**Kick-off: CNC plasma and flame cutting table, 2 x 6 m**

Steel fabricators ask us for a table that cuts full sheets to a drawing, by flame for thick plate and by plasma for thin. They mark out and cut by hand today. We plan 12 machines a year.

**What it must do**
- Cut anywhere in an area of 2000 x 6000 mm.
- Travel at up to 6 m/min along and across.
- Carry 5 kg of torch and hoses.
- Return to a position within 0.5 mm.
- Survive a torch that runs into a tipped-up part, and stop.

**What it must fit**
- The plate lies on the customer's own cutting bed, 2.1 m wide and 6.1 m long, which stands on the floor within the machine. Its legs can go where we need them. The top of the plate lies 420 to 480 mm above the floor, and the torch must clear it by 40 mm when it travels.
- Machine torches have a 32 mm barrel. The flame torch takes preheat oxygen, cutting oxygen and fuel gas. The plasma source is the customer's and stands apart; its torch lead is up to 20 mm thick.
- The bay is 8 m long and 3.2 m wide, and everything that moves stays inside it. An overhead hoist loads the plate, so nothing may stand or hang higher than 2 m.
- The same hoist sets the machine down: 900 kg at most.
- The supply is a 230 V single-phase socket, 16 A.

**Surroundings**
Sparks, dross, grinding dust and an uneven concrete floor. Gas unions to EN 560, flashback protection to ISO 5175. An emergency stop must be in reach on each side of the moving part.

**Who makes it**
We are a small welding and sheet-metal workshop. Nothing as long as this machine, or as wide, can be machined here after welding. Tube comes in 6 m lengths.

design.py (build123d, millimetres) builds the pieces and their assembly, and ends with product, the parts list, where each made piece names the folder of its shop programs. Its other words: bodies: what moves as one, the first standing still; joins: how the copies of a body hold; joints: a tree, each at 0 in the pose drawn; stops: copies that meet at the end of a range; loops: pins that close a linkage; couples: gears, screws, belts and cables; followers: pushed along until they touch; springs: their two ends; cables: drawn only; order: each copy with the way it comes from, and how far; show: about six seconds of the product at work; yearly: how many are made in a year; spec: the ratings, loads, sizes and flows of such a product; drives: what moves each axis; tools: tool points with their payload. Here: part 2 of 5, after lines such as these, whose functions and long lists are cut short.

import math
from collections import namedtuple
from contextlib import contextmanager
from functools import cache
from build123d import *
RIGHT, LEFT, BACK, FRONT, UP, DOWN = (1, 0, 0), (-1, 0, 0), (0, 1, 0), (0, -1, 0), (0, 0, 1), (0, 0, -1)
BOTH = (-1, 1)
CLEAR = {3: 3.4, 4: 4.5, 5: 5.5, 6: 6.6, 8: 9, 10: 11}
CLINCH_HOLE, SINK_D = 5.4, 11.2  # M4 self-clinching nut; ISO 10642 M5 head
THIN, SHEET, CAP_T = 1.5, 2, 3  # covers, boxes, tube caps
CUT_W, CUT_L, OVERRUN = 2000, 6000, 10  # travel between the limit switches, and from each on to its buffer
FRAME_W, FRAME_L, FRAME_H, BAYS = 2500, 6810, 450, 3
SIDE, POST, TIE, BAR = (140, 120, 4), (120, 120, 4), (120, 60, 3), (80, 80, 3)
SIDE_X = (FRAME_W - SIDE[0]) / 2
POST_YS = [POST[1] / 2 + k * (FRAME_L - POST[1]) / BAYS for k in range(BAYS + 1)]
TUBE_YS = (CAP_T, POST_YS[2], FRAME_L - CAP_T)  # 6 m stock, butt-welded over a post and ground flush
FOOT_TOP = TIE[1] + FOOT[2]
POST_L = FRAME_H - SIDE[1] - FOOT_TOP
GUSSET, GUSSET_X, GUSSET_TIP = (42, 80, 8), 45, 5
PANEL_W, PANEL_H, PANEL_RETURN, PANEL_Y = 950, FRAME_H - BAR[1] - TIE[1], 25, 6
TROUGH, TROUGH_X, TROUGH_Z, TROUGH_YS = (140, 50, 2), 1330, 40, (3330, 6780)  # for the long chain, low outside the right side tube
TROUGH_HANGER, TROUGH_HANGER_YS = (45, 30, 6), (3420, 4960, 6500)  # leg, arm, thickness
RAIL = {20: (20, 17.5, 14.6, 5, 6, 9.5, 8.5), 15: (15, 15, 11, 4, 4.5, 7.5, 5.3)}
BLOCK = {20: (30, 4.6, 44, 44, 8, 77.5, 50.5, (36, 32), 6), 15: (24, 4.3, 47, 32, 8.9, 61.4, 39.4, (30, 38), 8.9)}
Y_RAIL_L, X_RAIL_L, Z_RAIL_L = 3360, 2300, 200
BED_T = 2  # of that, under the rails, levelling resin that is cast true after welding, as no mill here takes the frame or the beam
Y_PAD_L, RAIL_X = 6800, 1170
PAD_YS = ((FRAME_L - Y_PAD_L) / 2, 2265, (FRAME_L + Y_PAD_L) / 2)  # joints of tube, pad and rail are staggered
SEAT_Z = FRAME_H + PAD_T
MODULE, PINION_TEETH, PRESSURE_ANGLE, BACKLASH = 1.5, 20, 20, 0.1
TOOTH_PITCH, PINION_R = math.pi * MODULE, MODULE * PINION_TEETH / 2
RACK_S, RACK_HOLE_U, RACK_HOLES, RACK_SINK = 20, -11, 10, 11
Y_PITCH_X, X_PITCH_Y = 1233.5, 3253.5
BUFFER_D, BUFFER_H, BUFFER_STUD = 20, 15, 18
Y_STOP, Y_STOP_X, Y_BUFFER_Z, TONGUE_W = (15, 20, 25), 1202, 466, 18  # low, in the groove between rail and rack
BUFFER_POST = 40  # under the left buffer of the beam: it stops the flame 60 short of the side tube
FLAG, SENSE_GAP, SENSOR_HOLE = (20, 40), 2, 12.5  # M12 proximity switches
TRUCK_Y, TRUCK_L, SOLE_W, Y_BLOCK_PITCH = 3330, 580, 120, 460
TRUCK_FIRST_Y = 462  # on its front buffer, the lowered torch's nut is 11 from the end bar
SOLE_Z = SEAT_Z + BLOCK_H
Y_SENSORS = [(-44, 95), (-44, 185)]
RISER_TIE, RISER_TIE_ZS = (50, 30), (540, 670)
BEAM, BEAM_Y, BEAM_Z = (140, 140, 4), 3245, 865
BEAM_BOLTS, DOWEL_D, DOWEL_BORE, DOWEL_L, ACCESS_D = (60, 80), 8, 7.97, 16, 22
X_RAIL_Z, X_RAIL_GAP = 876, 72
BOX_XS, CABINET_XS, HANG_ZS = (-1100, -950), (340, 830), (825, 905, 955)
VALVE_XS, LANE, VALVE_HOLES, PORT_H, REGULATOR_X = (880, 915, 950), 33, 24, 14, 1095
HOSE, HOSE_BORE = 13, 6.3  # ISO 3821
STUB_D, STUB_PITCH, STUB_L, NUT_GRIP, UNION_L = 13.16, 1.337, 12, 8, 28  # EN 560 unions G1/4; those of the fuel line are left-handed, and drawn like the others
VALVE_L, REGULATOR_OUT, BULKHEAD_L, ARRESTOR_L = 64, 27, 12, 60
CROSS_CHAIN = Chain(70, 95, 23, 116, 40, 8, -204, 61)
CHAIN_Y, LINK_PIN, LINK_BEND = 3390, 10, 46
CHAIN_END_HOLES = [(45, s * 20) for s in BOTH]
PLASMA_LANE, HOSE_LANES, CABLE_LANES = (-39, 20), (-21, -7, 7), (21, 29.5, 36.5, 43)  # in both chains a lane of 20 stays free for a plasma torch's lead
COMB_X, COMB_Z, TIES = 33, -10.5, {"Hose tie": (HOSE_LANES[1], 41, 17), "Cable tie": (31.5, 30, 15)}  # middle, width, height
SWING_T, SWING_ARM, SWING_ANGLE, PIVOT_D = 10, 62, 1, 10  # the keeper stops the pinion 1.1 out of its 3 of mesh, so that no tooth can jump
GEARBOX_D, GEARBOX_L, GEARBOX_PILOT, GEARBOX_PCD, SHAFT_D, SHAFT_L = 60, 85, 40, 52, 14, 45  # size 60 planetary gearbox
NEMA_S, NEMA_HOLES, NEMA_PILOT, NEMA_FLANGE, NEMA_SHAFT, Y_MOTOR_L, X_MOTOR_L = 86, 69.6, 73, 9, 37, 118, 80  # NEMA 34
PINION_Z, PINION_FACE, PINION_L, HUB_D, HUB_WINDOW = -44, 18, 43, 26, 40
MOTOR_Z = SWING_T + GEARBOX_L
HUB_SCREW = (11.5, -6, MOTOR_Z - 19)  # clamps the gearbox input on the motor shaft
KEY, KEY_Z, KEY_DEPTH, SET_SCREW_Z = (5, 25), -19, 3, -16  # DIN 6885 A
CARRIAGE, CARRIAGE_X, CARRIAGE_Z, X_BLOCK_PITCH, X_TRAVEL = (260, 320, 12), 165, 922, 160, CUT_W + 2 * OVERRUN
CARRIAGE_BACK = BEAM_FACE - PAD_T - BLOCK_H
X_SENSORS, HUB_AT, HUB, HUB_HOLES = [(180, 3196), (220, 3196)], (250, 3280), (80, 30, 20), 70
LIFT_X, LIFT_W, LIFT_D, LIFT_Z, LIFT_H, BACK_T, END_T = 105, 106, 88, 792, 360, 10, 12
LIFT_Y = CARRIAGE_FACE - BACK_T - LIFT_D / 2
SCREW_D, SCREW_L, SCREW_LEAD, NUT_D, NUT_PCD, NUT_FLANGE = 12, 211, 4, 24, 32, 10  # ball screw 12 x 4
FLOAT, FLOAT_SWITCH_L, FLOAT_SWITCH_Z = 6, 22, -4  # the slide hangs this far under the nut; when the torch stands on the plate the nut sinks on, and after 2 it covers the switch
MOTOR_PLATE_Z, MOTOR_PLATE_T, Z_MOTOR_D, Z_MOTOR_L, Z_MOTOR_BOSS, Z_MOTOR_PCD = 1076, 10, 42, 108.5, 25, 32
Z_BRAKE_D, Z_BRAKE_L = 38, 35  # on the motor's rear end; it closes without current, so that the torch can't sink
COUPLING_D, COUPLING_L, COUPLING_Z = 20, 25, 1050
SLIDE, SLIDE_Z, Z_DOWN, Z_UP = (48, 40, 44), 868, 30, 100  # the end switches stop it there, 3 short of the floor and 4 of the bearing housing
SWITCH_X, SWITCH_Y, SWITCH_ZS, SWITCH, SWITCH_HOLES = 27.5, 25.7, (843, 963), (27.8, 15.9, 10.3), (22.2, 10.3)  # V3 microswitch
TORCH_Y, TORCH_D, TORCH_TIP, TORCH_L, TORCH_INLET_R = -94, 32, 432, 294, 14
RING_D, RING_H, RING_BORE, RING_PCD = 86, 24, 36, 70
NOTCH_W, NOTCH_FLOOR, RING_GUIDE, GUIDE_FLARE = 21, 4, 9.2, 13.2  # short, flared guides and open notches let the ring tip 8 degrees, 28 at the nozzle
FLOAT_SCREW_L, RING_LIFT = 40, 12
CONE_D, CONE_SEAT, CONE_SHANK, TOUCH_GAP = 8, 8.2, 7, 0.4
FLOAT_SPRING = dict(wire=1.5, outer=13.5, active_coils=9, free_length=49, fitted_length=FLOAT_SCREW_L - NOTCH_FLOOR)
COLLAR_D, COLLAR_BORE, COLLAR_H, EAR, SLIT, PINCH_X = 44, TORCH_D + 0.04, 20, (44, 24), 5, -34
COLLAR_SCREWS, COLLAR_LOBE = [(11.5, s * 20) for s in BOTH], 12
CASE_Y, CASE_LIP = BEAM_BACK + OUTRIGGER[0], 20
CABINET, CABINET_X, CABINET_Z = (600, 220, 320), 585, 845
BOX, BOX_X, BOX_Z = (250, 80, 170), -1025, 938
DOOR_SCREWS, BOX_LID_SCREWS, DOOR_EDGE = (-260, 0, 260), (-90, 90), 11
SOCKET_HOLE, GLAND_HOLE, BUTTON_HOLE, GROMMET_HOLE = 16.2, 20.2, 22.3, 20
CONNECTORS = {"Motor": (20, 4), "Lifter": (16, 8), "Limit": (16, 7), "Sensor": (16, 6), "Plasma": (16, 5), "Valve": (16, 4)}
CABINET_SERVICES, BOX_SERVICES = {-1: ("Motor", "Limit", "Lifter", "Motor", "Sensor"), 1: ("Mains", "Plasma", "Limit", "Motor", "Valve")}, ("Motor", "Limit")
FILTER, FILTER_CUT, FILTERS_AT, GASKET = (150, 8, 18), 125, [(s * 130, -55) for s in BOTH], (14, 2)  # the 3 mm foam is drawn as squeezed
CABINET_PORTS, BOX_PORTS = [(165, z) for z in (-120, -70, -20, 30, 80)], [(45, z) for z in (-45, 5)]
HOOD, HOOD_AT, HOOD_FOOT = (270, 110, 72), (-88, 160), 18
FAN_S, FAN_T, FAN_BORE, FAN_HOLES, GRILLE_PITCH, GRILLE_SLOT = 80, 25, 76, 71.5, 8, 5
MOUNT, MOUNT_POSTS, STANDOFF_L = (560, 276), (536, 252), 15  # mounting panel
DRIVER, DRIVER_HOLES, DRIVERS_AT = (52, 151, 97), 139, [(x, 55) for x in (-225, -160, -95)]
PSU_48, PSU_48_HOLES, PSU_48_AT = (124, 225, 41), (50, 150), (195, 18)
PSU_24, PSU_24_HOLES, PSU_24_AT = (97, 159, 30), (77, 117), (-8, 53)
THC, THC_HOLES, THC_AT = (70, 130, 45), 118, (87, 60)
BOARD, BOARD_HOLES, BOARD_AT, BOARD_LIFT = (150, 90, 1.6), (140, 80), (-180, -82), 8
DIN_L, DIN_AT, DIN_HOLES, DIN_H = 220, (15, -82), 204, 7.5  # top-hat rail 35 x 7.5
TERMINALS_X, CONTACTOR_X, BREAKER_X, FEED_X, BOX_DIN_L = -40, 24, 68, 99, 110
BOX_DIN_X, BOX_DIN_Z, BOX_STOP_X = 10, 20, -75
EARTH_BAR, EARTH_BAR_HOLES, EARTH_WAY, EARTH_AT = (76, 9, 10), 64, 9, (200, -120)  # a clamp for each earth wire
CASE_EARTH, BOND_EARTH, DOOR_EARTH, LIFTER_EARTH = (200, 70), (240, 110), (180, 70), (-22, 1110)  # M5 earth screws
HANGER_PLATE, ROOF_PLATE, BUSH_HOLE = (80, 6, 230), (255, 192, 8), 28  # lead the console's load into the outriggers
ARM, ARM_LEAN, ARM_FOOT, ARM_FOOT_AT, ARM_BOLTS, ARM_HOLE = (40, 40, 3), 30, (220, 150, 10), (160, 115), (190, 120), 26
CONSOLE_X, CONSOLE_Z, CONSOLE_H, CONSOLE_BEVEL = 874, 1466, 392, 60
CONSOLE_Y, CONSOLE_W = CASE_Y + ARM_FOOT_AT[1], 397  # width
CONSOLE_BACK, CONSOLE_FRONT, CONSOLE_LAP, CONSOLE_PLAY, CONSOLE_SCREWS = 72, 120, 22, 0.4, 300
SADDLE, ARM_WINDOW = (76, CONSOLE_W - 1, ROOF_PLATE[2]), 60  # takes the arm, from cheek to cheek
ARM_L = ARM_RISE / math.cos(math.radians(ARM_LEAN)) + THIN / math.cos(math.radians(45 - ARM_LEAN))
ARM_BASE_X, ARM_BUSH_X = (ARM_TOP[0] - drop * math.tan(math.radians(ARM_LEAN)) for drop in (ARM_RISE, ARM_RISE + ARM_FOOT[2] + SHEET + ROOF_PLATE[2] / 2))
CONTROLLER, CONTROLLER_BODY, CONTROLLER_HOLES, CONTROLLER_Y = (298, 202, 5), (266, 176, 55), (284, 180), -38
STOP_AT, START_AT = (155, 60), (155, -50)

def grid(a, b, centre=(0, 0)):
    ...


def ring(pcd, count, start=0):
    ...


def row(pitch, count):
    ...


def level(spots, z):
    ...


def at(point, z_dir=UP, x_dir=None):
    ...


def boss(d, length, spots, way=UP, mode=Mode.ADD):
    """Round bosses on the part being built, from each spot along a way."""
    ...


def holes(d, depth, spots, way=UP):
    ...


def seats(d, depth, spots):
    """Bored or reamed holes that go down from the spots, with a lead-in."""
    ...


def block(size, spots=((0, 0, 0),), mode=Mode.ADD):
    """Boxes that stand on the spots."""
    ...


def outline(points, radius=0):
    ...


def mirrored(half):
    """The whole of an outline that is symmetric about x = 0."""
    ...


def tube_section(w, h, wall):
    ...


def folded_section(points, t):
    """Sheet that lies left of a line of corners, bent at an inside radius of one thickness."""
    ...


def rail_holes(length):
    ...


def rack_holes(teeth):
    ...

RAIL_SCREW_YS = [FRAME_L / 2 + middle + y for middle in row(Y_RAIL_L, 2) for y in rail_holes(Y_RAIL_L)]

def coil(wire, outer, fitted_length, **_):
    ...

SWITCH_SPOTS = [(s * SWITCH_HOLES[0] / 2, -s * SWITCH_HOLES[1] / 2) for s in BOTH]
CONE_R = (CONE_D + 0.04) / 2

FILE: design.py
CONE_PROFILE = [(0, -CONE_SHANK), (CONE_R - 0.3, -CONE_SHANK), (CONE_R, 1 - CONE_SHANK), (CONE_R, 0), (CONE_R - 3, 3), (0, 3)]


def make_seat_cone():
    with BuildPart() as cone:
        with BuildSketch(Plane.XZ):
            add(outline(CONE_PROFILE))
        revolve(axis=Axis.Z)
    return cone.part


TOUCH_SPOTS = ring(RING_PCD, 2, 90)  # whichever way the ring tips, one of the two switches lifts


def make_float_ring():
    with BuildPart() as body:
        boss(RING_D, RING_H, [(0, 0, 0)])
        seats(RING_BORE, RING_H, [(0, 0, RING_H)])
        with BuildSketch(Plane.XY.offset(NOTCH_FLOOR)):
            with PolarLocations(RING_PCD / 2 + NOTCH_W / 2, 3):
                SlotCenterToCenter(NOTCH_W, NOTCH_W)
        extrude(amount=RING_H, mode=Mode.SUBTRACT)
        with Locations(*[at(p, DOWN) for p in level(ring(RING_PCD, 3), 0)]):
            CounterSinkHole(RING_GUIDE / 2, GUIDE_FLARE / 2, NOTCH_FLOOR, 90)
        with Locations(*[at(p, DOWN) for p in level(ring(RING_PCD, 3, 60), 0)]):
            CounterSinkHole(CLEAR[3] / 2, CONE_SEAT / 2, RING_H, 90)  # cone seats
        holes(8, RING_H, level(TOUCH_SPOTS, 0))  # M8 x 1
        holes(4, 14, level(COLLAR_SCREWS, RING_H), DOWN)
    return body.part


def make_float_spring():
    return coil(**FLOAT_SPRING)


def collar_outline():
    with BuildSketch() as shape:
        Circle(COLLAR_D / 2)
        RectangleRounded(*EAR, 3, align=(Align.MAX, Align.CENTER))
        with Locations(*COLLAR_SCREWS):
            Circle(COLLAR_LOBE / 2)
        fillet([v for v in shape.vertices() if abs(math.hypot(v.X, v.Y) - COLLAR_D / 2) < 0.01 and abs(v.Y) > 1], 7)
    return shape.sketch


def make_torch_collar():
    with BuildPart() as collar:
        extrude(collar_outline(), COLLAR_H)
        seats(COLLAR_BORE, COLLAR_H, [(0, 0, COLLAR_H)])
        block((EAR[0], SLIT, COLLAR_H), [(-EAR[0] / 2, 0, 0)], Mode.SUBTRACT)
        holes(CLEAR[4], COLLAR_H, level(COLLAR_SCREWS, 0))
        holes(CLEAR[6], EAR[1] / 2, [(PINCH_X, 0, COLLAR_H / 2)], FRONT)
        holes(6, EAR[1] / 2, [(PINCH_X, 0, COLLAR_H / 2)], BACK)
    return collar.part


# ---------------------------------------------------------------- cabinet, junction box, console


def lid_screws(size, xs):
    return [(x, s * (size[2] / 2 - DOOR_EDGE)) for x in xs for s in BOTH]


def case_wrap(size, lid_xs, hangers):
    """Floor, wall and roof of a case in one strip, with two lips for its lid."""
    w, d, h = size[0] / 2 - SHEET, size[1], size[2] / 2
    with BuildPart() as wrap:
        with BuildSketch(Plane.YZ):
            add(folded_section([(d, h - CASE_LIP), (d, h), (0, h), (0, -h), (d, -h), (d, CASE_LIP - h)], SHEET))
        extrude(amount=w, both=True)
        holes(CLINCH_HOLE, SHEET, [(x, d, z) for x, z in lid_screws(size, lid_xs)], FRONT)
        holes(CLEAR[6], SHEET, [(x, 0, z) for x, z in hangers], BACK)
    return wrap.part


def case_end(size, ports, services):
    with BuildPart() as end:
        with BuildSketch(Plane.YZ):
            RectangleRounded(*size[1:], 2 * SHEET, align=(Align.MIN, Align.CENTER))
            for port, service in zip(ports, services):
                with Locations(port):
                    Circle((CONNECTORS[service][0] + 0.2) / 2, mode=Mode.SUBTRACT)
        extrude(amount=SHEET / 2, both=True)
    return end.part


def case_lid(size, xs):
    with BuildPart() as lid:
        with BuildSketch(Plane.XZ):
            RectangleRounded(size[0], size[2] - 2 * SHEET, 4)
            with Locations(*lid_screws(size, xs)):
                Circle(CLEAR[4] / 2, mode=Mode.SUBTRACT)
        extrude(amount=-SHEET)
    return lid.part


CABINET_HANGERS = [(x - CABINET_X, z - CABINET_Z) for x in CABINET_XS for z in HANG_ZS]
CABINET_INSIDE, ROOF_PLATE_Z, ARM_BUSH_AT = CABINET[0] / 2 - SHEET, CABINET[2] / 2 - SHEET - ROOF_PLATE[2], (ARM_BUSH_X - CABINET_X, ARM_FOOT_AT[1])
BOX_HANGERS = [(x - BOX_X, z - BOX_Z) for x in BOX_XS for z in HANG_ZS[1:]]
HOOD_SCREWS = [(x, -(HOOD[1] + HOOD_FOOT) / 2 - 1) for x in row(115, 3)]
BOX_DIN_SCREWS = [(BOX_DIN_X + x, BOX_DIN_Z) for x in row(BOX_DIN_L - DIN_L + DIN_HOLES, 2)]


def make_cabinet():
    top = CABINET[2] / 2
    with BuildPart() as wrap:
        add(case_wrap(CABINET, DOOR_SCREWS, CABINET_HANGERS))
        holes(7.1, SHEET, [(x, 0, z) for x, z in grid(*MOUNT_POSTS)], BACK)  # M5 self-clinching standoffs
        with BuildSketch(Plane.XY.offset(top)):
            for y in row(GRILLE_PITCH, 9):
                with Locations((HOOD_AT[0], HOOD_AT[1] + y)):
                    SlotOverall(round(math.sqrt(FAN_BORE**2 - 4 * y**2)), GRILLE_SLOT)  # keeps fingers from the fan
        extrude(amount=-SHEET, mode=Mode.SUBTRACT)
        holes(CLEAR[4], SHEET, level(grid(FAN_HOLES, FAN_HOLES, HOOD_AT), top), DOWN)
        holes(CLINCH_HOLE, SHEET, [(HOOD_AT[0] + x, HOOD_AT[1] + y, top) for x, y in HOOD_SCREWS], DOWN)
        holes(CLEAR[8], SHEET, level(grid(*ARM_BOLTS, ARM_FOOT_AT), top), DOWN)
        holes(BUSH_HOLE + 8, SHEET, level([ARM_BUSH_AT], top), DOWN)
        holes(CLEAR[5], SHEET, level([CASE_EARTH, BOND_EARTH], -top))
    return wrap.part


def make_hanger_plate():
    """Turned over, the right one is the left one."""
    with BuildPart() as plate:
        block(HANGER_PLATE, [(CABINET_INSIDE - HANGER_PLATE[0] / 2, 0, ROOF_PLATE_Z - HANGER_PLATE[2])])
        for d, spots in ((CLEAR[6], CABINET_HANGERS), (20, grid(*MOUNT_POSTS))):
            holes(d, HANGER_PLATE[1], [(x, -HANGER_PLATE[1] / 2, z) for x, z in spots if x > 0], BACK)
    return plate.part


def make_roof_plate():
    with BuildPart() as plate:
        block(ROOF_PLATE, [(CABINET_INSIDE - ROOF_PLATE[0] / 2, SHEET + HANGER_PLATE[1] + ROOF_PLATE[1] / 2, 0)])
        holes(8, ROOF_PLATE[2], level(grid(*ARM_BOLTS, ARM_FOOT_AT), 0))
        holes(BUSH_HOLE, ROOF_PLATE[2], level([ARM_BUSH_AT], 0))
    return plate.part


def make_cabinet_end():
    return case_end(CABINET, CABINET_PORTS, CABINET_SERVICES[-1])


def make_cabinet_door():
    with BuildPart() as door:
        add(case_lid(CABINET, DOOR_SCREWS))
        with BuildSketch(Plane.XZ):
            with Locations(*FILTERS_AT):
                Rectangle(FILTER_CUT, FILTER_CUT)
        extrude(amount=-SHEET, mode=Mode.SUBTRACT)
        holes(CLEAR[5], SHEET, [(DOOR_EARTH[0], 0, DOOR_EARTH[1])], BACK)
    return door.part


def make_fan_hood():
    """Open to the rear, away from the sparks."""
    y, z = HOOD[1] / 2, HOOD[2]
    with BuildPart() as hood:
        with BuildSketch(Plane.YZ):
            add(folded_section([(y, z), (-y, z), (-y, THIN), (-y - HOOD_FOOT, THIN)], THIN))
        extrude(amount=HOOD[0] / 2 - THIN, both=True)
        holes(CLEAR[4], THIN, level(HOOD_SCREWS, 0))
    return hood.part


def make_hood_cheek():
    with BuildPart() as plate:
        block((THIN, *HOOD[1:]))
        fillet(plate.edges().filter_by(Axis.X).group_by(Axis.Z)[-1].sort_by(Axis.Y)[0], 2 * THIN)
    return plate.part


DRIVER_SCREWS = [(x, z + v) for x, z in DRIVERS_AT for v in row(DRIVER_HOLES, 2)]
BOARD_SCREWS = grid(*BOARD_HOLES) + [(0, y) for y in row(52, 2)]
BOARD_POSTS = [(BOARD_AT[0] + x, BOARD_AT[1] + z) for x, z in BOARD_SCREWS]
THC_SCREWS = [(THC_AT[0], THC_AT[1] + v) for v in row(THC_HOLES, 2)]
EARTH_BAR_SCREWS = [(EARTH_AT[0] + u, EARTH_AT[1]) for u in row(EARTH_BAR_HOLES, 2)]
DIN_SCREWS = [(DIN_AT[0] + u, DIN_AT[1]) for u in row(DIN_HOLES, 2)]


def make_mounting_panel():
    patterns = [(CLEAR[5], grid(*MOUNT_POSTS)), (CLINCH_HOLE, DRIVER_SCREWS + THC_SCREWS + DIN_SCREWS + EARTH_BAR_SCREWS), (CLEAR[4], grid(*PSU_48_HOLES, PSU_48_AT)),
                (CLEAR[3], grid(*PSU_24_HOLES, PSU_24_AT)), (4.2, BOARD_POSTS)]
    with BuildPart() as panel:
        with BuildSketch(Plane.XZ):
            RectangleRounded(*MOUNT, 5)
            for d, spots in patterns:
                with Locations(*spots):
                    Circle(d / 2, mode=Mode.SUBTRACT)
        extrude(amount=SHEET)
    return panel.part


def make_relay_board():
    with BuildPart() as board:
        block(BOARD)
        holes(3.2, BOARD[2], level(BOARD_SCREWS, 0))
    return board.part


def make_junction_box():
    with BuildPart() as wrap:
        add(case_wrap(BOX, BOX_LID_SCREWS, BOX_HANGERS))
        holes(CLINCH_HOLE, SHEET, [(x, 0, z) for x, z in BOX_DIN_SCREWS], BACK)
    return wrap.part


def make_junction_end():
    return case_end(BOX, BOX_PORTS, BOX_SERVICES)


def make_junction_lid():
    with BuildPart() as lid:
        add(case_lid(BOX, BOX_LID_SCREWS))
        holes(BUTTON_HOLE, SHEET, [(BOX_STOP_X, 0, 0)], BACK)
    return lid.part


def make_arm_foot():
    with BuildPart() as plate:
        with BuildSketch():
            RectangleRounded(*ARM_FOOT[:2], 10)
        extrude(amount=ARM_FOOT[2])
        holes(CLEAR[8], ARM_FOOT[2], level(grid(*ARM_BOLTS), 0))
        holes(ARM_HOLE, ARM_FOOT[2], [(ARM_BASE_X - CABINET_X - ARM_FOOT_AT[0], 0, 0)])
    return plate.part


ARM_MITRES = (ARM_LEAN, ARM_LEAN - 45)


def make_console_arm():
    low, high = (ARM[0] * math.tan(math.radians(a)) for a in ARM_MITRES)
    with BuildPart() as arm:
        with BuildSketch(Plane.XY.offset(-ARM[0])):
            add(tube_section(*ARM))
        extrude(amount=ARM_L + 2 * ARM[0])
        with BuildSketch(Plane.XZ):
            add(outline([(-ARM[0], -low), (ARM[0], low), (ARM[0], ARM_L + high), (-ARM[0], ARM_L - high)]))
        extrude(amount=ARM[1], both=True, mode=Mode.INTERSECT)
    return arm.part


def console_profile(start, depth, half):
    """From the lower seam round the bevelled face to the upper seam."""
    knee = depth - CONSOLE_BEVEL
    return [(start, -half), (knee, -half), (depth, CONSOLE_BEVEL - half), (depth, half - CONSOLE_BEVEL), (knee, half), (start, half)]


CONSOLE_KNEE = Pos(CONSOLE_BACK - CONSOLE_BEVEL / 2, 0, (CONSOLE_BEVEL - CONSOLE_H) / 2) * Rot(0, -45, 0)
FRONT_HALF = CONSOLE_H / 2 + CONSOLE_PLAY + THIN


def make_console_back():
    """Built like the front, and turned half round in the product."""
    with BuildPart() as shell:
        with BuildSketch(Plane.XZ):
            add(folded_section(console_profile(-CONSOLE_LAP, CONSOLE_BACK, CONSOLE_H / 2), THIN))
        extrude(amount=CONSOLE_W / 2 - 0.5, both=True)
        holes(CLINCH_HOLE, CONSOLE_H, [(-CONSOLE_LAP / 2, y, -CONSOLE_H / 2) for y in row(CONSOLE_SCREWS, 2)])
        block((ARM_WINDOW, ARM_WINDOW, 3 * THIN), [CONSOLE_KNEE * Pos(0, 0, -THIN)], Mode.SUBTRACT)
    return shell.part


def make_console_saddle():
    with BuildPart() as plate:
        block(SADDLE)
        holes(BUSH_HOLE, SADDLE[2], [(0, 0, 0)])
    return plate.part


def console_cheek(depth, half):
    with BuildPart() as cheek:
        with BuildSketch(Plane.XZ) as shape:
            add(outline(console_profile(0, depth, half)))
            fillet([v for v in shape.vertices() if v.X > 1], 2 * THIN)
        extrude(amount=THIN / 2, both=True)
    return cheek.part


def make_back_cheek():
    return console_cheek(CONSOLE_BACK, CONSOLE_H / 2)


def make_front_cheek():
    return console_cheek(CONSOLE_FRONT, FRONT_HALF)


def make_console_front():
    with BuildPart() as shell:
        with BuildSketch(Plane.XZ):
            add(folded_section(console_profile(0, CONSOLE_FRONT, FRONT_HALF), THIN))
        extrude(amount=CONSOLE_W / 2, both=True)
        holes(CLEAR[4], 2 * FRONT_HALF, [(CONSOLE_LAP / 2, y, -FRONT_HALF) for y in row(CONSOLE_SCREWS, 2)])
        with BuildSketch(Plane.YZ.offset(CONSOLE_FRONT)):
            with Locations((CONTROLLER_Y, 0)):
                RectangleRounded(CONTROLLER_BODY[0] + 2, CONTROLLER_BODY[1] + 2, 2)
                with GridLocations(*CONTROLLER_HOLES, 2, 2):
                    Circle(CLINCH_HOLE / 2)
            with Locations(STOP_AT, START_AT):
                Circle(BUTTON_HOLE / 2)
        extrude(amount=-THIN, mode=Mode.SUBTRACT)
    return shell.part


# ---------------------------------------------------------------- bought: guides and drives


def steps(*rounds, mode=Mode.ADD):
    """Rounds on the z axis, each as diameter, from, to."""
    for d, low, high in rounds:
        boss(d, high - low, [(0, 0, low)], mode=mode)


def hexagon(across, low, high, mode=Mode.ADD):
    extrude(Pos(0, 0, low) * outline(ring(across / math.cos(math.pi / 6), 6)), high - low, mode=mode)


def rail_bar(size, length, play=0):
    w, h, n = RAIL[size][0] / 2 + play, RAIL[size][1], RAIL[size][2] / 2 + play
    with BuildPart() as bar:
        with BuildSketch(Plane.YZ):
            add(outline(mirrored([(w, -play), (w, 0.45 * h), (n, 0.58 * h), (n, 0.68 * h), (w, 0.8 * h), (w, 0.95 * h + play), (w - 0.05 * h, h + play)])))
        extrude(amount=length / 2, both=True)
    return bar.part


def make_rail(size, length):
    _, high, _, _, hole, head, sink = RAIL[size]
    with BuildPart() as rail:
        add(rail_bar(size, length))
        with Locations(*[(x, 0, high) for x in rail_holes(length)]):
            CounterBoreHole(hole / 2, head / 2, sink, high)
    return rail.part


def make_guide_block(size):
    high, gap, wide, body, flange, length, steel, pattern, deep = BLOCK[size]
    with BuildPart() as runner:
        block((steel, body, high - gap), [(0, 0, gap)])
        block((steel, wide, flange), [(0, 0, high - flange)])
        block((length, body - 1.2, high - gap - 1.2), [(0, 0, gap)])  # end caps with wipers
        add(rail_bar(size, length, 0.03), mode=Mode.SUBTRACT)
        holes(5, deep, level(grid(*pattern), high), DOWN)
    return runner.part


def make_rack(teeth):
    """Along y, with its pitch line on x = 0; it ends in the middle of a gap."""
    lean, half, length = math.tan(math.radians(PRESSURE_ANGLE)), TOOTH_PITCH / 4, teeth * TOOTH_PITCH - 0.2
    tip, root = MODULE, -1.25 * MODULE
    flanks = [(x, y + s * (half - x * lean)) for y in row(TOOTH_PITCH, teeth) for s, x in ((-1, root), (-1, tip), (1, tip), (1, root))]
    with BuildPart() as rack:
        extrude(outline([(tip - RACK_S, -length / 2), (root, -length / 2), *flanks, (root, length / 2), (tip - RACK_S, length / 2)]), RACK_S)
        with Locations(*[(RACK_HOLE_U, y, RACK_S) for y in rack_holes(teeth)]):
            CounterBoreHole(3, 4.75, RACK_SINK, RACK_S)
    return rack.part


def make_pinion():
    alpha = math.radians(PRESSURE_ANGLE)
    base, root, tip = PINION_R * math.cos(alpha), PINION_R - 1.25 * MODULE, PINION_R + MODULE

    def flank(tooth, side, r):
        roll = math.acos(min(base / r, 1))
        turn = 2 * math.pi * tooth / PINION_TEETH + side * ((TOOTH_PITCH / 2 - BACKLASH) / (2 * PINION_R) + math.tan(alpha) - alpha - math.tan(roll) + roll)
        return r * math.cos(turn), r * math.sin(turn)

    with BuildPart() as pinion:
        with BuildSketch(Plane.XY.offset(PINION_Z)):
            with BuildLine():
                for k in range(PINION_TEETH):
                    ThreePointArc(*[flank(k, -1, r) for r in (base, PINION_R, tip)])
                    Line(flank(k, -1, tip), flank(k, 1, tip))
                    ThreePointArc(*[flank(k, 1, r) for r in (tip, PINION_R, base)])
                    Polyline(flank(k, 1, base), flank(k, 1, root), flank(k + 1, -1, root), flank(k + 1, -1, base))
            make_face()
        extrude(amount=PINION_FACE)
        boss(HUB_D, PINION_L, [(0, 0, PINION_Z)])
        holes(SHAFT_D, PINION_L, [(0, 0, PINION_Z)])
        block((4.6, KEY[0], PINION_L), [(SHAFT_D / 2, 0, PINION_Z)], Mode.SUBTRACT)
        holes(5, HUB_D / 2, [(SHAFT_D / 2, 0, SET_SCREW_Z)], RIGHT)
    return pinion.part


def make_key():
    with BuildPart() as key:
        with BuildSketch(Plane.YZ.offset(SHAFT_D / 2 - KEY_DEPTH)):
            with Locations((0, KEY_Z)):
                SlotOverall(KEY[1], KEY[0], rotation=90)
        extrude(amount=KEY[0])
    return key.part


def make_gearbox_housing():
    with BuildPart() as housing:
        block((NEMA_S, NEMA_S, 14), [(0, 0, MOTOR_Z - 14)])
        chamfer(housing.edges().filter_by(Axis.Z), 6)
        steps((GEARBOX_PILOT, SWING_T - 3, SWING_T), (GEARBOX_D, SWING_T, 57), (GEARBOX_D + 6, 57, MOTOR_Z - 14))
        steps((17.1, 0, 32), (46, 32, MOTOR_Z), (NEMA_PILOT + 0.1, MOTOR_Z - 3, MOTOR_Z), mode=Mode.SUBTRACT)
        holes(5, 12, level(ring(GEARBOX_PCD, 4, 45), SWING_T))
        holes(6, 14, level(grid(NEMA_HOLES, NEMA_HOLES), MOTOR_Z), DOWN)
        holes(8, GEARBOX_D, [HUB_SCREW], FRONT)
    return housing.part


def make_gearbox_carrier():
    with BuildPart() as carrier:
        steps((SHAFT_D, SWING_T - SHAFT_L, PINION_Z + PINION_L), (17, PINION_Z + PINION_L, 32.1), (45, 32.1, 52))
        chamfer(carrier.edges().group_by(Axis.Z)[0], 0.8)
        steps((10.2, 37, 52), mode=Mode.SUBTRACT)
        add(make_key(), mode=Mode.SUBTRACT)
    return carrier.part


def make_gearbox_sun():
    with BuildPart() as sun:
        steps((10, 37.2, 52.2), (34, 52.2, MOTOR_Z - 2.2))
        steps((SHAFT_D, MOTOR_Z - NEMA_SHAFT - 1, MOTOR_Z), mode=Mode.SUBTRACT)
        block((20, 1, 28), [(10, 0, MOTOR_Z - 28)], Mode.SUBTRACT)  # slit of its clamp hub
        holes(7.5, 12, [HUB_SCREW], FRONT)
        holes(CLEAR[4], -HUB_SCREW[1], [HUB_SCREW], BACK)
        holes(4, 22, [HUB_SCREW], BACK)
    return sun.part


def make_stepper(length):
    """Flange on z = 0, body above it; the lead leaves the side toward -x."""
    with BuildPart() as motor:
        block((NEMA_S, NEMA_S, length))
        chamfer(motor.edges().filter_by(Axis.Z), 6)
        block((18, 18, length), level(grid(NEMA_HOLES + 4, NEMA_HOLES + 4), NEMA_FLANGE), Mode.SUBTRACT)
        steps((NEMA_PILOT, -2, 0))
        boss(14, 6, [(-NEMA_S / 2, 0, length - 50)], LEFT)
        steps((SHAFT_D + 0.1, -2, length - 4), (50.6, 16, length - 20), mode=Mode.SUBTRACT)
        holes(6.5, NEMA_FLANGE, level(grid(NEMA_HOLES, NEMA_HOLES), 0))
    return motor.part


def make_stepper_rotor(length):
    with BuildPart() as rotor:
        steps((SHAFT_D, -NEMA_SHAFT, length - 5), (50, 16.2, length - 20.2))
        chamfer(rotor.edges().group_by(Axis.Z)[0], 0.8)
        block((2 * KEY_DEPTH, *KEY), [(SHAFT_D / 2, 0, -NEMA_SHAFT)], Mode.SUBTRACT)  # its keyway stays empty in the clamp hub
    return rotor.part


def make_ball_screw():
    """Its shoulder is z = 0, the drive end points up."""
    with BuildPart() as screw:
        steps((8, -SCREW_L - 10, -SCREW_L), (SCREW_D, -SCREW_L, 0), (10, 0, 34), (8, 34, 46))
        chamfer([*screw.edges().group_by(Axis.Z)[0], *screw.edges().group_by(Axis.Z)[-1]], 0.5)
    return screw.part


def make_ball_nut():
    with BuildPart() as nut:
        steps((40, 0, NUT_FLANGE))
        block((40, 30, NUT_FLANGE), mode=Mode.INTERSECT)
        steps((NUT_D, -30, 0))
        chamfer(nut.edges().group_by(Axis.Z)[0], 0.8)
        steps((SCREW_D + 0.4, -30, NUT_FLANGE), mode=Mode.SUBTRACT)
        holes(CLEAR[4], NUT_FLANGE, level(ring(NUT_PCD, 4, 45) + ring(NUT_PCD, 2), 0))
    return nut.part


def make_bearing_ring(size, outer):
    bore, outside, wide = size
    split = bore + 0.32 * (outside - bore)
    with BuildPart() as race:
        steps((outside if outer else split, 0, wide))
        steps((split + 0.6 if outer else bore, 0, wide), mode=Mode.SUBTRACT)
    return race.part


def make_coupling():
    with BuildPart() as coupling:
        steps((COUPLING_D, 0, COUPLING_L))
        chamfer(coupling.edges().filter_by(GeomType.CIRCLE), 0.5)
        steps((8, 0, COUPLING_L), mode=Mode.SUBTRACT)
        block((COUPLING_D, 1, 7), [(COUPLING_D / 2, 0, z) for z in (0, COUPLING_L - 7)], Mode.SUBTRACT)
        block((COUPLING_D, COUPLING_D, 0.6), [(s * 5, 0, COUPLING_L / 2 + s * 2) for s in BOTH], Mode.SUBTRACT)
    return coupling.part


def make_lifter_motor():
    with BuildPart() as motor:
        steps((Z_MOTOR_BOSS, -2.5, 0), (Z_MOTOR_D, 0, 41.5), (Z_MOTOR_D - 0.2, 41.5, Z_MOTOR_L), (Z_BRAKE_D, Z_MOTOR_L, Z_MOTOR_L + Z_BRAKE_L))
        fillet(motor.edges().group_by(Axis.Z)[-1], 2)
        steps((14, Z_MOTOR_L + Z_BRAKE_L, Z_MOTOR_L + Z_BRAKE_L + 5))
        steps((8.2, -2.5, 8), mode=Mode.SUBTRACT)
        holes(4, 8, level(ring(Z_MOTOR_PCD, 4, 45), 0))
    return motor.part


def make_lifter_motor_shaft():
    with BuildPart() as shaft:
        steps((8, -22, 7.8))
        block((2, 8, 16), [(-4, 0, -22)], Mode.SUBTRACT)
    return shaft.part


def make_buffer():
    with BuildPart() as buffer:
        steps((6, -BUFFER_STUD, 0), (BUFFER_D, 0, BUFFER_H))
        fillet(buffer.edges().group_by(Axis.Z)[-1], 2)
    return buffer.part


def make_buffer_post():
    with BuildPart() as post:
        hexagon(13, 0, BUFFER_POST)
        steps((6, -12, 0))
        holes(6, BUFFER_STUD + 3, [(0, 0, BUFFER_POST)], DOWN)
    return post.part


# ---------------------------------------------------------------- bought: energy chain, gas, torch


def chain_sides(chain, start, end, outer_eye, inner_eye):
    """Two side plates from x = start to end; an eye is half as thick, and laps the next link's."""
    wide, high, side = chain.width, chain.height, chain.side
    with BuildPart() as sides:
        with BuildSketch(Plane.XZ):
            with Locations(((start + end) / 2, 0)):
                SlotCenterToCenter(end - start, high)
        extrude(amount=wide / 2, both=True)
        block((4 * chain.pitch, wide - 2 * side, high), [(0, 0, -high / 2)], Mode.SUBTRACT)
        if outer_eye:
            block((high + 1, wide - side + 0.3, high), [(start, 0, -high / 2)], Mode.SUBTRACT)
            if chain is CROSS_CHAIN:
                holes(LINK_PIN, wide, [(start, -wide / 2, 0)], BACK)
            else:
                for s in BOTH:
                    boss(LINK_PIN, side, [(start, s * wide / 2, 0)], (0, -s, 0))  # the long chain's pins are moulded on
        if inner_eye:
            block((high + 1, side, high), [(end, s * wide / 2, -high / 2) for s in BOTH], Mode.SUBTRACT)
            holes(LINK_PIN + 0.3, wide, [(end, -wide / 2, 0)], BACK)
    return sides.part


def make_chain_link(chain):
    with BuildPart() as link:
        add(chain_sides(chain, 0, chain.pitch, True, True))
        block((18, chain.width - chain.side, 4), [(chain.pitch / 2, 0, z) for z in (3.5 - chain.height / 2, chain.height / 2 - 7.5)])
    return link.part


def make_chain_pins():
    with BuildPart() as pins:
        for s in BOTH:
            boss(LINK_PIN, CROSS_CHAIN.side, [(0, s * CROSS_CHAIN.width / 2, 0)], (0, -s, 0))
            boss(LINK_PIN + 8, 1, [(0, s * CROSS_CHAIN.width / 2, 0)], (0, s, 0))
    return pins.part


def make_chain_end(chain, lift, moving):
    """Its eye is at the origin, its foot toward +x."""
    foot = CHAIN_END_HOLES[0][0]
    with BuildPart() as end:
        add(chain_sides(chain, 0, foot, True, False) if moving else Rot(0, 0, 180) * chain_sides(chain, -foot, 0, False, True))
        block((36, chain.width, 4), [(foot, 0, -lift)])
        holes(CLEAR[5], 4, level(CHAIN_END_HOLES, -lift))
        block((4, chain.width - 2 * chain.side, lift + COMB_Z + 4), [(COMB_X - 7, 0, -lift)])  # strain-relief comb
        for y, wide, *_ in (*TIES.values(), (PLASMA_LANE[0], PLASMA_LANE[1] - 4)):
            block((12, wide, 4), [(COMB_X, y, COMB_Z)])
    return end.part


def make_cable_tie(y, wide, high):
    with BuildPart() as tie:
        with BuildSketch(Plane.YZ.offset(COMB_X)):
            with Locations((y, COMB_Z + high / 2)):
                RectangleRounded(wide + 2.4, high + 2.4, 1.2)
                Rectangle(wide, high, mode=Mode.SUBTRACT)
        extrude(amount=2.4, both=True)
        block((7, 6, 5), [(COMB_X, y, COMB_Z + high + 1)])
    return tie.part


def make_riser_tie():
    with BuildPart() as tie:
        with BuildSketch():
            RectangleRounded(RISER_TIE[0] + 2.4, RISER_TIE[1] + 2.4, 1.2)
            Rectangle(*RISER_TIE, mode=Mode.SUBTRACT)
        extrude(amount=2.4, both=True)
        block((6, 5, 7), [(0, RISER_TIE[1] / 2 + 3.5, -3.5)])
    return tie.part


def make_gas_valve():
    with BuildPart() as valve:
        block((VALVE_L - 2 * STUB_L, 26, 26))
        boss(STUB_D, VALVE_L, [(-VALVE_L / 2, 0, PORT_H)], RIGHT)
        steps((14, 26, 76))
        block((34, 28, 38), [(0, 0, 30)])  # coil
        block((22, 22, 24), [(-28, 0, 38)])  # its plug
        holes(6, VALVE_L, [(-VALVE_L / 2, 0, PORT_H)], RIGHT)
        holes(4, 8, [(x, 0, 0) for x in row(VALVE_HOLES, 2)])
    return valve.part


BULKHEAD_END = -BULKHEAD_L - STUB_L


def make_regulator():
    with BuildPart() as body:
        steps((STUB_D, BULKHEAD_END, -BULKHEAD_L), (16, -BULKHEAD_L, 0), (30, 0, 45), (24, 45, 80), (28, 80, 105))
        boss(STUB_D, REGULATOR_OUT, [(0, 0, PORT_H)], LEFT)
        holes(6, REGULATOR_OUT, [(0, 0, PORT_H)], LEFT)
        steps((6.5, BULKHEAD_END, PORT_H + 5), mode=Mode.SUBTRACT)
    return body.part


def make_gas_inlet():
    with BuildPart() as body:
        steps((STUB_D, BULKHEAD_END, -BULKHEAD_L), (16, -BULKHEAD_L, 0), (18, 8, 20), (21, 20, 40))
        hexagon(22, 0, 8)
        steps((6, BULKHEAD_END, 20), (9.1, 20, 40), mode=Mode.SUBTRACT)
    return body.part

def make_flashback_arrestor():
    """It screws on a torch inlet, whose end is z = 0."""
    with BuildPart() as body:
        hexagon(17, -NUT_GRIP, 4)
        steps((19, 4, ARRESTOR_L - STUB_L), (STUB_D, ARRESTOR_L - STUB_L, ARRESTOR_L))
        steps((STUB_D, -NUT_GRIP, 0), (5, 0, ARRESTOR_L), mode=Mode.SUBTRACT)
    return body.part


def crimped_tail(start, end):
    """A barbed tail in its ferrule, on the part being built; the hose goes in at the end."""
    low, high = sorted((start, end))
    inward = 2 if end > start else -2
    steps((HOSE + 2, low, high))
    steps((HOSE, *sorted((start + inward, end))), mode=Mode.SUBTRACT)
    steps((HOSE_BORE, low, high), *[(HOSE_BORE + 0.8, (low + high) / 2 + z - 1, (low + high) / 2 + z + 1) for z in row(5, 3)])


def make_hose_union():
    """Its nut draws it on a stub, whose end is z = 0."""
    with BuildPart() as union:
        hexagon(17, -NUT_GRIP, 6)
        steps((9, 6, 8))
        crimped_tail(8, UNION_L)
        steps((STUB_D, -NUT_GRIP, 0), (4.5, 0, UNION_L), mode=Mode.SUBTRACT)
    return union.part


TORCH_INLETS = ring(2 * TORCH_INLET_R, 3, 150)  # one stands in front, so that the tipping torch clears the lifter


def make_torch():
    """Tip at z = 0: nozzle, nut, head, barrel, inlet block and three stubs."""
    top = TORCH_L - STUB_L
    with BuildPart() as torch:
        with BuildSketch(Plane.XZ):
            add(outline([(0, 0), (4, 0), (8, 35), (12, 35), (12, 55), (13, 55), (13, 95), (TORCH_D / 2, 100), (TORCH_D / 2, top - 24), (22, top - 18), (22, top), (0, top)]))
        revolve(axis=Axis.Z)
        hexagon(25, 38, 52)
        boss(STUB_D, STUB_L, level(TORCH_INLETS, top))
        holes(5, STUB_L + 10, level(TORCH_INLETS, TORCH_L), DOWN)
        steps((1.5, 0, 30), (6, 30, top - 14), (36, top - 14, top - 8), mode=Mode.SUBTRACT)
    return torch.part


# ---------------------------------------------------------------- bought: electrics


def make_proximity_switch(d, length):
    with BuildPart() as switch:
        steps((d - 1.5, 0, 1), (d, 1, length - 4), (d - 2, length - 4, length))
    return switch.part


def make_microswitch():
    with BuildPart() as body:
        block(SWITCH)
        fillet(body.edges().filter_by(Axis.Z), 1)
        block((3, 2, 2.4), [(-11.5, 8.15, z) for z in (0, SWITCH[2] - 2.4)])
        holes(1.6, SWITCH[2] - 2, [(-11.5, 8.2, 1)])
        holes(3.1, SWITCH[2], level(SWITCH_SPOTS, 0))
        block((0.5, 9, 4.8), [(-9, -11.45, 2.75)])
        block((9, 0.5, 4.8), [(17.4, y, 2.75) for y in (4.5, -1.5)])
    return body.part


def make_microswitch_lever():
    with BuildPart() as lever:
        with Locations(Location((-11.5, 8.2, SWITCH[2] / 2), (0, 0, 6.9))):
            Cylinder(0.7, SWITCH[2] - 2.2)
            block((25, 0.5, 4.4), [(12.5, 0.65, -2.2)])
            block((3, 3.4, 4.4), [(25, 2.1, -2.2)])
            boss(4.8, 3.2, [(25, 3.6, -1.6)])
    return lever.part


def make_sensor_hub():
    with BuildPart() as hub:
        block(HUB)
        fillet(hub.edges().filter_by(Axis.Z), 3)
        boss(10, 10, [(x, 0, HUB[2]) for x in row(12, 5)])
        holes(CLEAR[4], HUB[2], [(x, 0, 0) for x in row(HUB_HOLES, 2)])
    return hub.part


def make_power_supply(size, pattern, thread):
    with BuildPart() as case:
        block(size)
        block((size[0], 17, size[2]), [(0, 8.5 - size[1] / 2, 8)], Mode.SUBTRACT)
        block((size[0] - 30, 12, 12), [(0, 11 - size[1] / 2, 8)])  # terminals
        block((4, size[1] / 2, 1), [(x, 15, size[2] - 1) for x in row(9, 8)], Mode.SUBTRACT)
        holes(thread, 5, level(grid(*pattern), 0))
    return case.part


def make_module(size, pitch):
    """A stepper driver or height controller: a finned case on a foot, with plug-in terminals on its top."""
    w, long, high = size
    with BuildPart() as case:
        block((w, long, 4))
        block((w, long - 28, high - 10))
        block((12, 30, 10), [(0, y, high - 10) for y in row(34, 3)])
        block((10, long, 4), [(w / 2, 0, z) for z in range(10, high - 16, 9)], Mode.SUBTRACT)
        holes(CLEAR[4], 4, [(0, y, 0) for y in row(pitch, 2)])
    return case.part


def make_din_rail(length):
    with BuildPart() as rail:
        with BuildSketch(Plane.YZ):
            add(outline(mirrored([(13.5, 0), (13.5, DIN_H - 1), (17.5, DIN_H - 1), (17.5, DIN_H), (12.5, DIN_H), (12.5, 1)])))
        extrude(amount=length / 2, both=True)
        holes(CLEAR[4], 1, [(x, 0, 0) for x in row(length - DIN_L + DIN_HOLES, 2)])
    return rail.part


def make_din_device(size, poles):
    w, long, high = size
    with BuildPart() as case:
        block((w, long, 0.7 * high), [(0, 0, 4)])
        block((w, long / 2, high - 4), [(0, 0, 4)])
        block((w, 35.2, 1.1), [(0, 0, DIN_H - 1.1)], Mode.SUBTRACT)
        block((w, 34, DIN_H), mode=Mode.SUBTRACT)  # its catches hook under the rail
        holes(4, 4, [(x, s * 0.38 * long, 0.7 * high) for x in row(w / poles, poles) for s in BOTH])
    return case.part


def make_earth_bar():
    with BuildPart() as bar:
        block(EARTH_BAR)
        holes(CLEAR[4], EARTH_BAR[2], [(x, 0, 0) for x in row(EARTH_BAR_HOLES, 2)])
        holes(4.5, EARTH_BAR[1], [(x, -EARTH_BAR[1] / 2, 4) for x in row(EARTH_WAY, 6)], BACK)
        boss(6, 3, [(x, 0, EARTH_BAR[2]) for x in row(EARTH_WAY, 6)])  # clamp screws
    return bar.part


def make_air_filter():
    """The mat behind its louvres is left undrawn"""
    size, rim, deep = FILTER
    with BuildPart() as grille:
        block((size, size, rim))
        chamfer(grille.edges().group_by(Axis.Z)[-1], 3)
        block((FILTER_CUT - 0.4, FILTER_CUT - 0.4, deep + SHEET), [(0, 0, -deep - SHEET)])
        block((FILTER_CUT + 1.2, 20, 3), [(0, 0, -SHEET - 3)])  # catches
        block((FILTER_CUT - 4, FILTER_CUT - 4, deep + SHEET), [(0, 0, -deep - SHEET)], Mode.SUBTRACT)
        with Locations(*[Location((0, y, rim / 2), (-35, 0, 0)) for y in row(11, 10)]):
            Box(FILTER_CUT - 10, 7, 3 * rim, mode=Mode.SUBTRACT)
    return grille.part


def make_door_gasket():
    w, h = CABINET[0], CABINET[2] - 4 * SHEET
    with BuildPart() as gasket:
        with BuildSketch(Plane.XZ):
            RectangleRounded(w, h, 4)
            Rectangle(w - 2 * GASKET[0], h - 2 * GASKET[0], mode=Mode.SUBTRACT)
            with Locations(*lid_screws(CABINET, DOOR_SCREWS)):
                Circle(CLEAR[4] / 2, mode=Mode.SUBTRACT)
        extrude(amount=GASKET[1])
    return gasket.part


def make_fan():
    with BuildPart() as fan:
        block((FAN_S, FAN_S, FAN_T))
        fillet(fan.edges().filter_by(Axis.Z), 4)
        steps((FAN_BORE, 0, FAN_T), mode=Mode.SUBTRACT)
        steps((35, 0, FAN_T))
        block((FAN_S - 2, 3, 3), [(0, 0, FAN_T - 3)])
        block((3, FAN_S - 2, 3), [(0, 0, FAN_T - 3)])
        with Locations((0, 0, 11)), PolarLocations(25, 7):
            Box(22, 20, 1, rotation=(40, 0, 0))
        holes(4.3, FAN_T, level(grid(FAN_HOLES, FAN_HOLES), 0))
    return fan.part


def make_controller():
    with BuildPart() as unit:
        block(CONTROLLER)
        fillet(unit.edges().filter_by(Axis.Z), 5)
        block(CONTROLLER_BODY, [(0, 0, -CONTROLLER_BODY[2])])
        block((156, 94, 1), [(-48, 28, CONTROLLER[2] - 1)], Mode.SUBTRACT)  # screen
        block((15, 15, 1), [(88 + x, 8 + y, CONTROLLER[2]) for x in row(21, 4) for y in row(21, 6)] + [(x - 48, -42, CONTROLLER[2]) for x in row(20, 8)])
        block((13, 6, 10), [(-110, -75, -5)], Mode.SUBTRACT)  # USB A
        holes(CLEAR[4], CONTROLLER[2], level(grid(*CONTROLLER_HOLES), 0))
    return unit.part


def make_button(head, rise):
    with BuildPart() as button:
        steps((22, -13, 0), (29.5, 0, 11), (18, 11, rise), (head, max(rise - 19, 11), rise))
        fillet(button.edges().group_by(Axis.Z)[-1], (rise - 11) / 3)
    return button.part


def make_button_contacts():
    with BuildPart() as contacts:
        block((29.5, 29.5, 6), [(0, 0, -19)])
        block((20, 38, 28), [(0, 0, -47)])
    return contacts.part


def make_socket(shell, pins):
    with BuildPart() as socket:
        steps((shell - 6, -12, -7.5), (shell, -7.5, 11.5), (shell + 3, 0, 2.5))
        steps((shell - 2.8, 1, 11.5), mode=Mode.SUBTRACT)
        block((1.6, 1.6, 10.5), [(0, shell / 2 - 1.8, 1)])  # key
        boss(shell / 10, 7, level(ring(0.45 * shell, pins, 90 + 180 / pins), 1))
    return socket.part


def make_plug(shell, pins):
    with BuildPart() as plug:
        steps((shell + 3, 4.5, 14), (shell + 1, 14, 32), (shell - 4, 32, 40))
        steps((shell, 4.5, 11.5), mode=Mode.SUBTRACT)
        steps((shell - 3.1, 1.5, 11.5))
        block((2, 2.4, 10), [(0, shell / 2 - 1.8, 1.5)], Mode.SUBTRACT)
        holes(shell / 10 + 0.1, 7, level(ring(0.45 * shell, pins, 90 + 180 / pins), 1.5))
    return plug.part


def make_gland():
    with BuildPart() as gland:
        steps((20, -9, 0), (19, 4, 6), (25, 6, 28))
        fillet(gland.edges().group_by(Axis.Z)[-1], 5)
        hexagon(24, 0, 4)
        steps((9, -9, 28), mode=Mode.SUBTRACT)
    return gland.part


def make_grommet(hole, bore, wall):
    with BuildPart() as grommet:
        steps((hole + 4, -wall - 2, -wall), (hole, -wall, 0), (hole + 4, 0, 2))
        steps((bore, -wall - 2, 2), mode=Mode.SUBTRACT)
    return grommet.part


def make_mains_plug():
    with BuildPart() as plug:
        steps((26, 0, 22), (46, 22, 80), (56, 80, 90), (44, 90, 126))
        steps((38, 92, 126), mode=Mode.SUBTRACT)
        boss(5, 32, level(ring(17.5, 3), 92))
    return plug.part


def make_hose_coupling():
    with BuildPart() as coupling:
        steps((20, 20, 30), (9, 30, 50))
        crimped_tail(20, 0)
        steps((4.5, 0, 50), mode=Mode.SUBTRACT)
    return coupling.part


def make_hole_plug():
    with BuildPart() as plug:
        steps((ACCESS_D + 0.8, -8, -BEAM[2]), (ACCESS_D - 0.1, -BEAM[2], 0), (26.5, 0, 1.5))
        chamfer(plug.edges().group_by(Axis.Z)[0], 1)
        steps((ACCESS_D - 3, -8, 0), mode=Mode.SUBTRACT)
    return plug.part


def make_snap_bush(hole, wall):
    with BuildPart() as bush:
        steps((1.03 * hole, -wall - 1.8, -wall), (hole - 0.1, -wall, 0), (hole + 4, 0, 1.5))
        chamfer(bush.edges().group_by(Axis.Z)[0], 1)
        steps((hole - 3, -wall - 2, 2), mode=Mode.SUBTRACT)
    return bush.part


def make_earth_terminal():
    with BuildPart() as lug:
        steps((10, 0, 0.8))
        block((12, 4, 0.8), [(8, 0, 0)])
        boss(5, 10, [(12, 0, 2.6)], RIGHT)
        steps((5.3, 0, 0.8), mode=Mode.SUBTRACT)
    return lug.part


# ---------------------------------------------------------------- bought: fasteners

CAP_HEAD = {3: (5.5, 2.5), 4: (7, 3), 5: (8.5, 4), 6: (10, 5), 8: (13, 6), 10: (16, 8)}  # head, key
BUTTON_KEY = {3: 2, 4: 2.5, 5: 3}


def make_cap_screw(d, length):
    with BuildPart() as screw:
        steps((d, -length, 0), (CAP_HEAD[d][0], 0, d))
        hexagon(CAP_HEAD[d][1], 0.45 * d, d, Mode.SUBTRACT)
    return screw.part


def make_button_screw(d, length):
    with BuildPart() as screw:
        with BuildSketch(Plane.XZ):
            with BuildLine():
                Polyline((0.39 * d, 0.55 * d), (0, 0.55 * d), (0, -length), (d / 2, -length), (d / 2, 0), (0.95 * d, 0), (0.95 * d, 0.08 * d))
                RadiusArc((0.95 * d, 0.08 * d), (0.39 * d, 0.55 * d), -d)
            make_face()
        revolve(axis=Axis.Z)
        hexagon(BUTTON_KEY[d], 0.2 * d, d, Mode.SUBTRACT)
    return screw.part


def make_sunk_screw(d, length):
    with BuildPart() as screw:
        with BuildSketch(Plane.XZ):
            add(outline([(0, 0), (0, -length), (d / 2, -length), (d / 2, (d - SINK_D) / 2), (SINK_D / 2, 0)]))
        revolve(axis=Axis.Z)
        hexagon(BUTTON_KEY[d], -2.2, 0, Mode.SUBTRACT)
    return screw.part


def make_set_screw(d, length):
    with BuildPart() as screw:
        steps((d, -length, 0))
        chamfer(screw.edges().group_by(Axis.Z)[0], 0.6)
        hexagon(d / 2, -2, 0, Mode.SUBTRACT)
    return screw.part


def make_shoulder_screw(shoulder, length, d, thread):
    head, key = CAP_HEAD[shoulder][0], shoulder / 2
    with BuildPart() as screw:
        steps((d, -thread, 0), (shoulder, 0, length), (head, length, length + 0.7 * shoulder))
        hexagon(key, length + 0.3 * shoulder, length + shoulder, Mode.SUBTRACT)
    return screw.part


def make_nut(d, across, high):
    with BuildPart() as nut:
        hexagon(across, 0, high)
        steps((d, 0, high), mode=Mode.SUBTRACT)
    return nut.part


def make_sleeve(bore, outside, high):
    """A washer, ring nut or standoff."""
    with BuildPart() as sleeve:
        steps((outside, 0, high))
        steps((bore, 0, high), mode=Mode.SUBTRACT)
    return sleeve.part


def make_clinch_nut():
    with BuildPart() as nut:
        steps((CLINCH_HOLE, -0.9, 0), (7.9, 0, 2))
        steps((4, -0.9, 2), mode=Mode.SUBTRACT)
    return nut.part


def make_dowel():
    with BuildPart() as dowel:
        steps((DOWEL_D, 0, DOWEL_L))
        chamfer(dowel.edges().filter_by(GeomType.CIRCLE), 0.6)
    return dowel.part


# ---------------------------------------------------------------- where each copy sits, in the order of assembly

PLACES, BODIES, JOINS, JOINTS, LOOPS, COUPLES, SPRINGS, STOPS, FOLLOWERS = {}, {}, [], [], [], [], [], [], []
ORDERS, DATUMS = [[]], [Location()]


def point(p):
    return list((DATUMS[-1] * Pos(*p)).position)


def heading(way):
    return [round(a - b, 6) for a, b in zip(point(way), point((0, 0, 0)))]


def step(names, way, travel, **how):
    ORDERS[-1].append({"put": names, **(how or {"from": heading(way), "travel": travel})})


def locate(name, body, place):
    PLACES.setdefault(name, []).append(DATUMS[-1] * (place if isinstance(place, Location) else Pos(*place)))
    BODIES.setdefault(body, []).append(f"{name}-{len(PLACES[name])}")
    return BODIES[body][-1]


def join(kind, these, those):
    """Joins each copy of the longer list to its share of the shorter."""
    count = max(len(these), len(those))
    JOINS.extend([these[k * len(these) // count], those[k * len(those) // count], kind] for k in range(count))


def put(name, body, places, way=UP, travel=60, weld=(), press=(), **how):
    """One step: copies of a piece come in from one side."""
    names = [locate(name, body, p) for p in places]
    step(names, way, travel, **how)
    if weld or press:
        join("weld" if weld else "press", names, weld or press)
    return names


def unit(parts, way=UP, travel=60):
    """One step for the parts of a bought unit."""
    names = [locate(*part) for part in parts]
    step(names, way, travel)
    return names


def fit(name, body, spots, way=UP, travel=None, **joined):
    """Screws, nuts and other round parts, which come in along their own axis."""
    length = name.rpartition("x")[2]
    return put(name, body, [at(p, way) for p in spots], way, travel or (int(length) + 14 if length.isdigit() else 20), **joined)


@contextmanager
def datum(place):
    DATUMS.append(DATUMS[-1] * place)
    yield
    DATUMS.pop()


@contextmanager
def bench(name, way=UP, travel=100, **how):
    """What is put inside is built aside, then goes in as one."""
    ORDERS.append([])
    yield
    built = ORDERS.pop()
    ORDERS[-1].append({"group": name, "steps": built})
    step(["@" + name], way, travel, **how)


def joint(name, kind, on, moves, where, axis, **more):
    JOINTS.append({"name": name, "type": kind, "on": on, "moves": moves, "at": point(where), "axis": heading(axis), **more})


ORIGIN, ALONG_Y, HALF_TURN = (0, 0, 0), Rot(0, 0, 90), Rot(0, 0, 180)
HAND = {-1: "left", 1: "right"}
Y_RANGE = [TRUCK_FIRST_Y - TRUCK_Y + run for run in (0, CUT_L + 2 * OVERRUN)]
Y_STOP_YS = [TRUCK_Y + end + k * ((TRUCK_L + Y_STOP[1]) / 2 + BUFFER_H) for end, k in zip(Y_RANGE, BOTH)]
X_RANGE = [x + BUFFER_POST / 2 - CARRIAGE_X for x in row(X_TRAVEL, 2)]
TORCH_AT = (LIFT_X, LIFT_Y + TORCH_Y, TORCH_TIP)
joint("Y", "slide", "frame", "bridge", (RAIL_X, TRUCK_Y, SOLE_Z), BACK, range=Y_RANGE)
joint("X", "slide", "bridge", "carriage", (CARRIAGE_X, CARRIAGE_BACK, X_RAIL_Z), RIGHT, range=X_RANGE)
joint("Z", "slide", "carriage", "nut", (LIFT_X, LIFT_Y, SLIDE_Z), UP, range=[-Z_DOWN, Z_UP])
joint("float", "slide", "nut", "ram", (LIFT_X, LIFT_Y, SLIDE_Z), UP, range=[0, FLOAT], holds_by="load")  # it hangs by its 30 N of weight, and the plate lifts it
joint("breakaway", "slide", "ram", "torch", TORCH_AT, UP, range=[0, RING_LIFT])  # knocked from the side, the ring tips on its edge instead, by up to 8 degrees

# Frame, MIG welded; the pads are stitch-welded between their holes
ties = put("Floor tie", "frame", [(0, y, TIE[1] / 2) for y in POST_YS])
POSTS_AT = [(s * SIDE_X, y) for y in POST_YS for s in BOTH]
feet = put("Foot plate", "frame", level(POSTS_AT, TIE[1]), weld=ties)
posts = put("Post", "frame", level(POSTS_AT, FOOT_TOP), weld=feet)
join("weld", put("Gusset", "frame", [at((x + i * GUSSET_X, y + j * POST[1] / 2, FOOT_TOP), UP, (j, 0, 0)) for x, y in POSTS_AT for i in BOTH for j in BOTH], travel=POST_L, weld=feet), posts)
TUBE_ENDS = [[(s * SIDE_X, y, FRAME_H - SIDE[1] / 2) for s in BOTH] for y in TUBE_YS]
fronts = put("Front side tube", "frame", TUBE_ENDS[0], weld=posts[:-2:2] + posts[1:-2:2])
rears = put("Rear side tube", "frame", TUBE_ENDS[1], weld=posts[-4::2] + posts[-3::2])
join("weld", fronts, rears)
fit("Side cap", "frame", TUBE_ENDS[0], FRONT, weld=fronts)
fit("Side cap", "frame", TUBE_ENDS[2], BACK, weld=rears)
bars = put("End bar", "frame", [(0, FRAME_L / 2 + y, FRAME_H - BAR[1] / 2) for y in row(FRAME_L - BAR[0] - 2 * CAP_T, 2)], travel=100, weld=fronts + rears)
put("Front panel", "frame", [(0, PANEL_Y + CAP_T, TIE[1])], FRONT, weld=[bars[0], ties[0]])
hangers = put("Trough hanger", "frame", [(0, y, 0) for y in TROUGH_HANGER_YS], RIGHT, 200, weld=[fronts[1], rears[1], rears[1]])
TROUGH_AT = Pos(TROUGH_X, TROUGH_YS[0], TROUGH_Z)
put("Supply plate", "frame", [TROUGH_AT], FRONT, weld=put("Chain trough", "frame", [TROUGH_AT * ALONG_Y], weld=hangers))
rail_pads = []
for name, tubes, ends in (("Front", fronts, PAD_YS[:2]), ("Rear", [fronts[0], rears[0], fronts[1], rears[1]], PAD_YS[1:])):
    pads = [put(f"{name} {kind} pad", "frame", [Pos(s * x, sum(ends) / 2, FRAME_H) * ALONG_Y for s in BOTH], weld=tubes) for kind, x in (("rail", RAIL_X), ("rack", Y_PITCH_X + RACK_HOLE_U))]
    rail_pads.append(pads[0])
put("Switch flag", "frame", [(s * (SIDE_X + x), TRUCK_Y + y + end + k * (FLAG[1] / 2 - OVERRUN), FRAME_H) for (x, y), end, k in zip(Y_SENSORS, Y_RANGE, BOTH) for s in BOTH], weld=fronts + rears)
rail_stops = put("Rail stop", "frame", [(s * Y_STOP_X, y, FRAME_H) for y in Y_STOP_YS for s in BOTH], weld=fronts + rears)

# Long rails, racks and blocks. From here on, each screw without a lock nut goes in with medium thread locker
beds = put("Long rail bed", "frame", [Pos(s * RAIL_X, FRAME_L / 2, SEAT_Z - BED_T) * ALONG_Y for s in BOTH], in_place="poured")  # both in one pour, joined by a trough, so that they find one level
for pads in rail_pads:
    join("glue", beds, pads)
Y_RAILS = grid(2 * RAIL_X, Y_RAIL_L, (0, FRAME_L / 2))
RAIL_GRIP = RAIL[20][1] - RAIL[20][6]
for half in (Y_RAILS[::2], Y_RAILS[1::2]):
    put("Long rail", "frame", [Pos(x, y, SEAT_Z) * ALONG_Y for x, y in half])
fit("Cap screw M5x18", "frame", [(s * RAIL_X, y, SEAT_Z + RAIL_GRIP) for s in BOTH for y in RAIL_SCREW_YS])
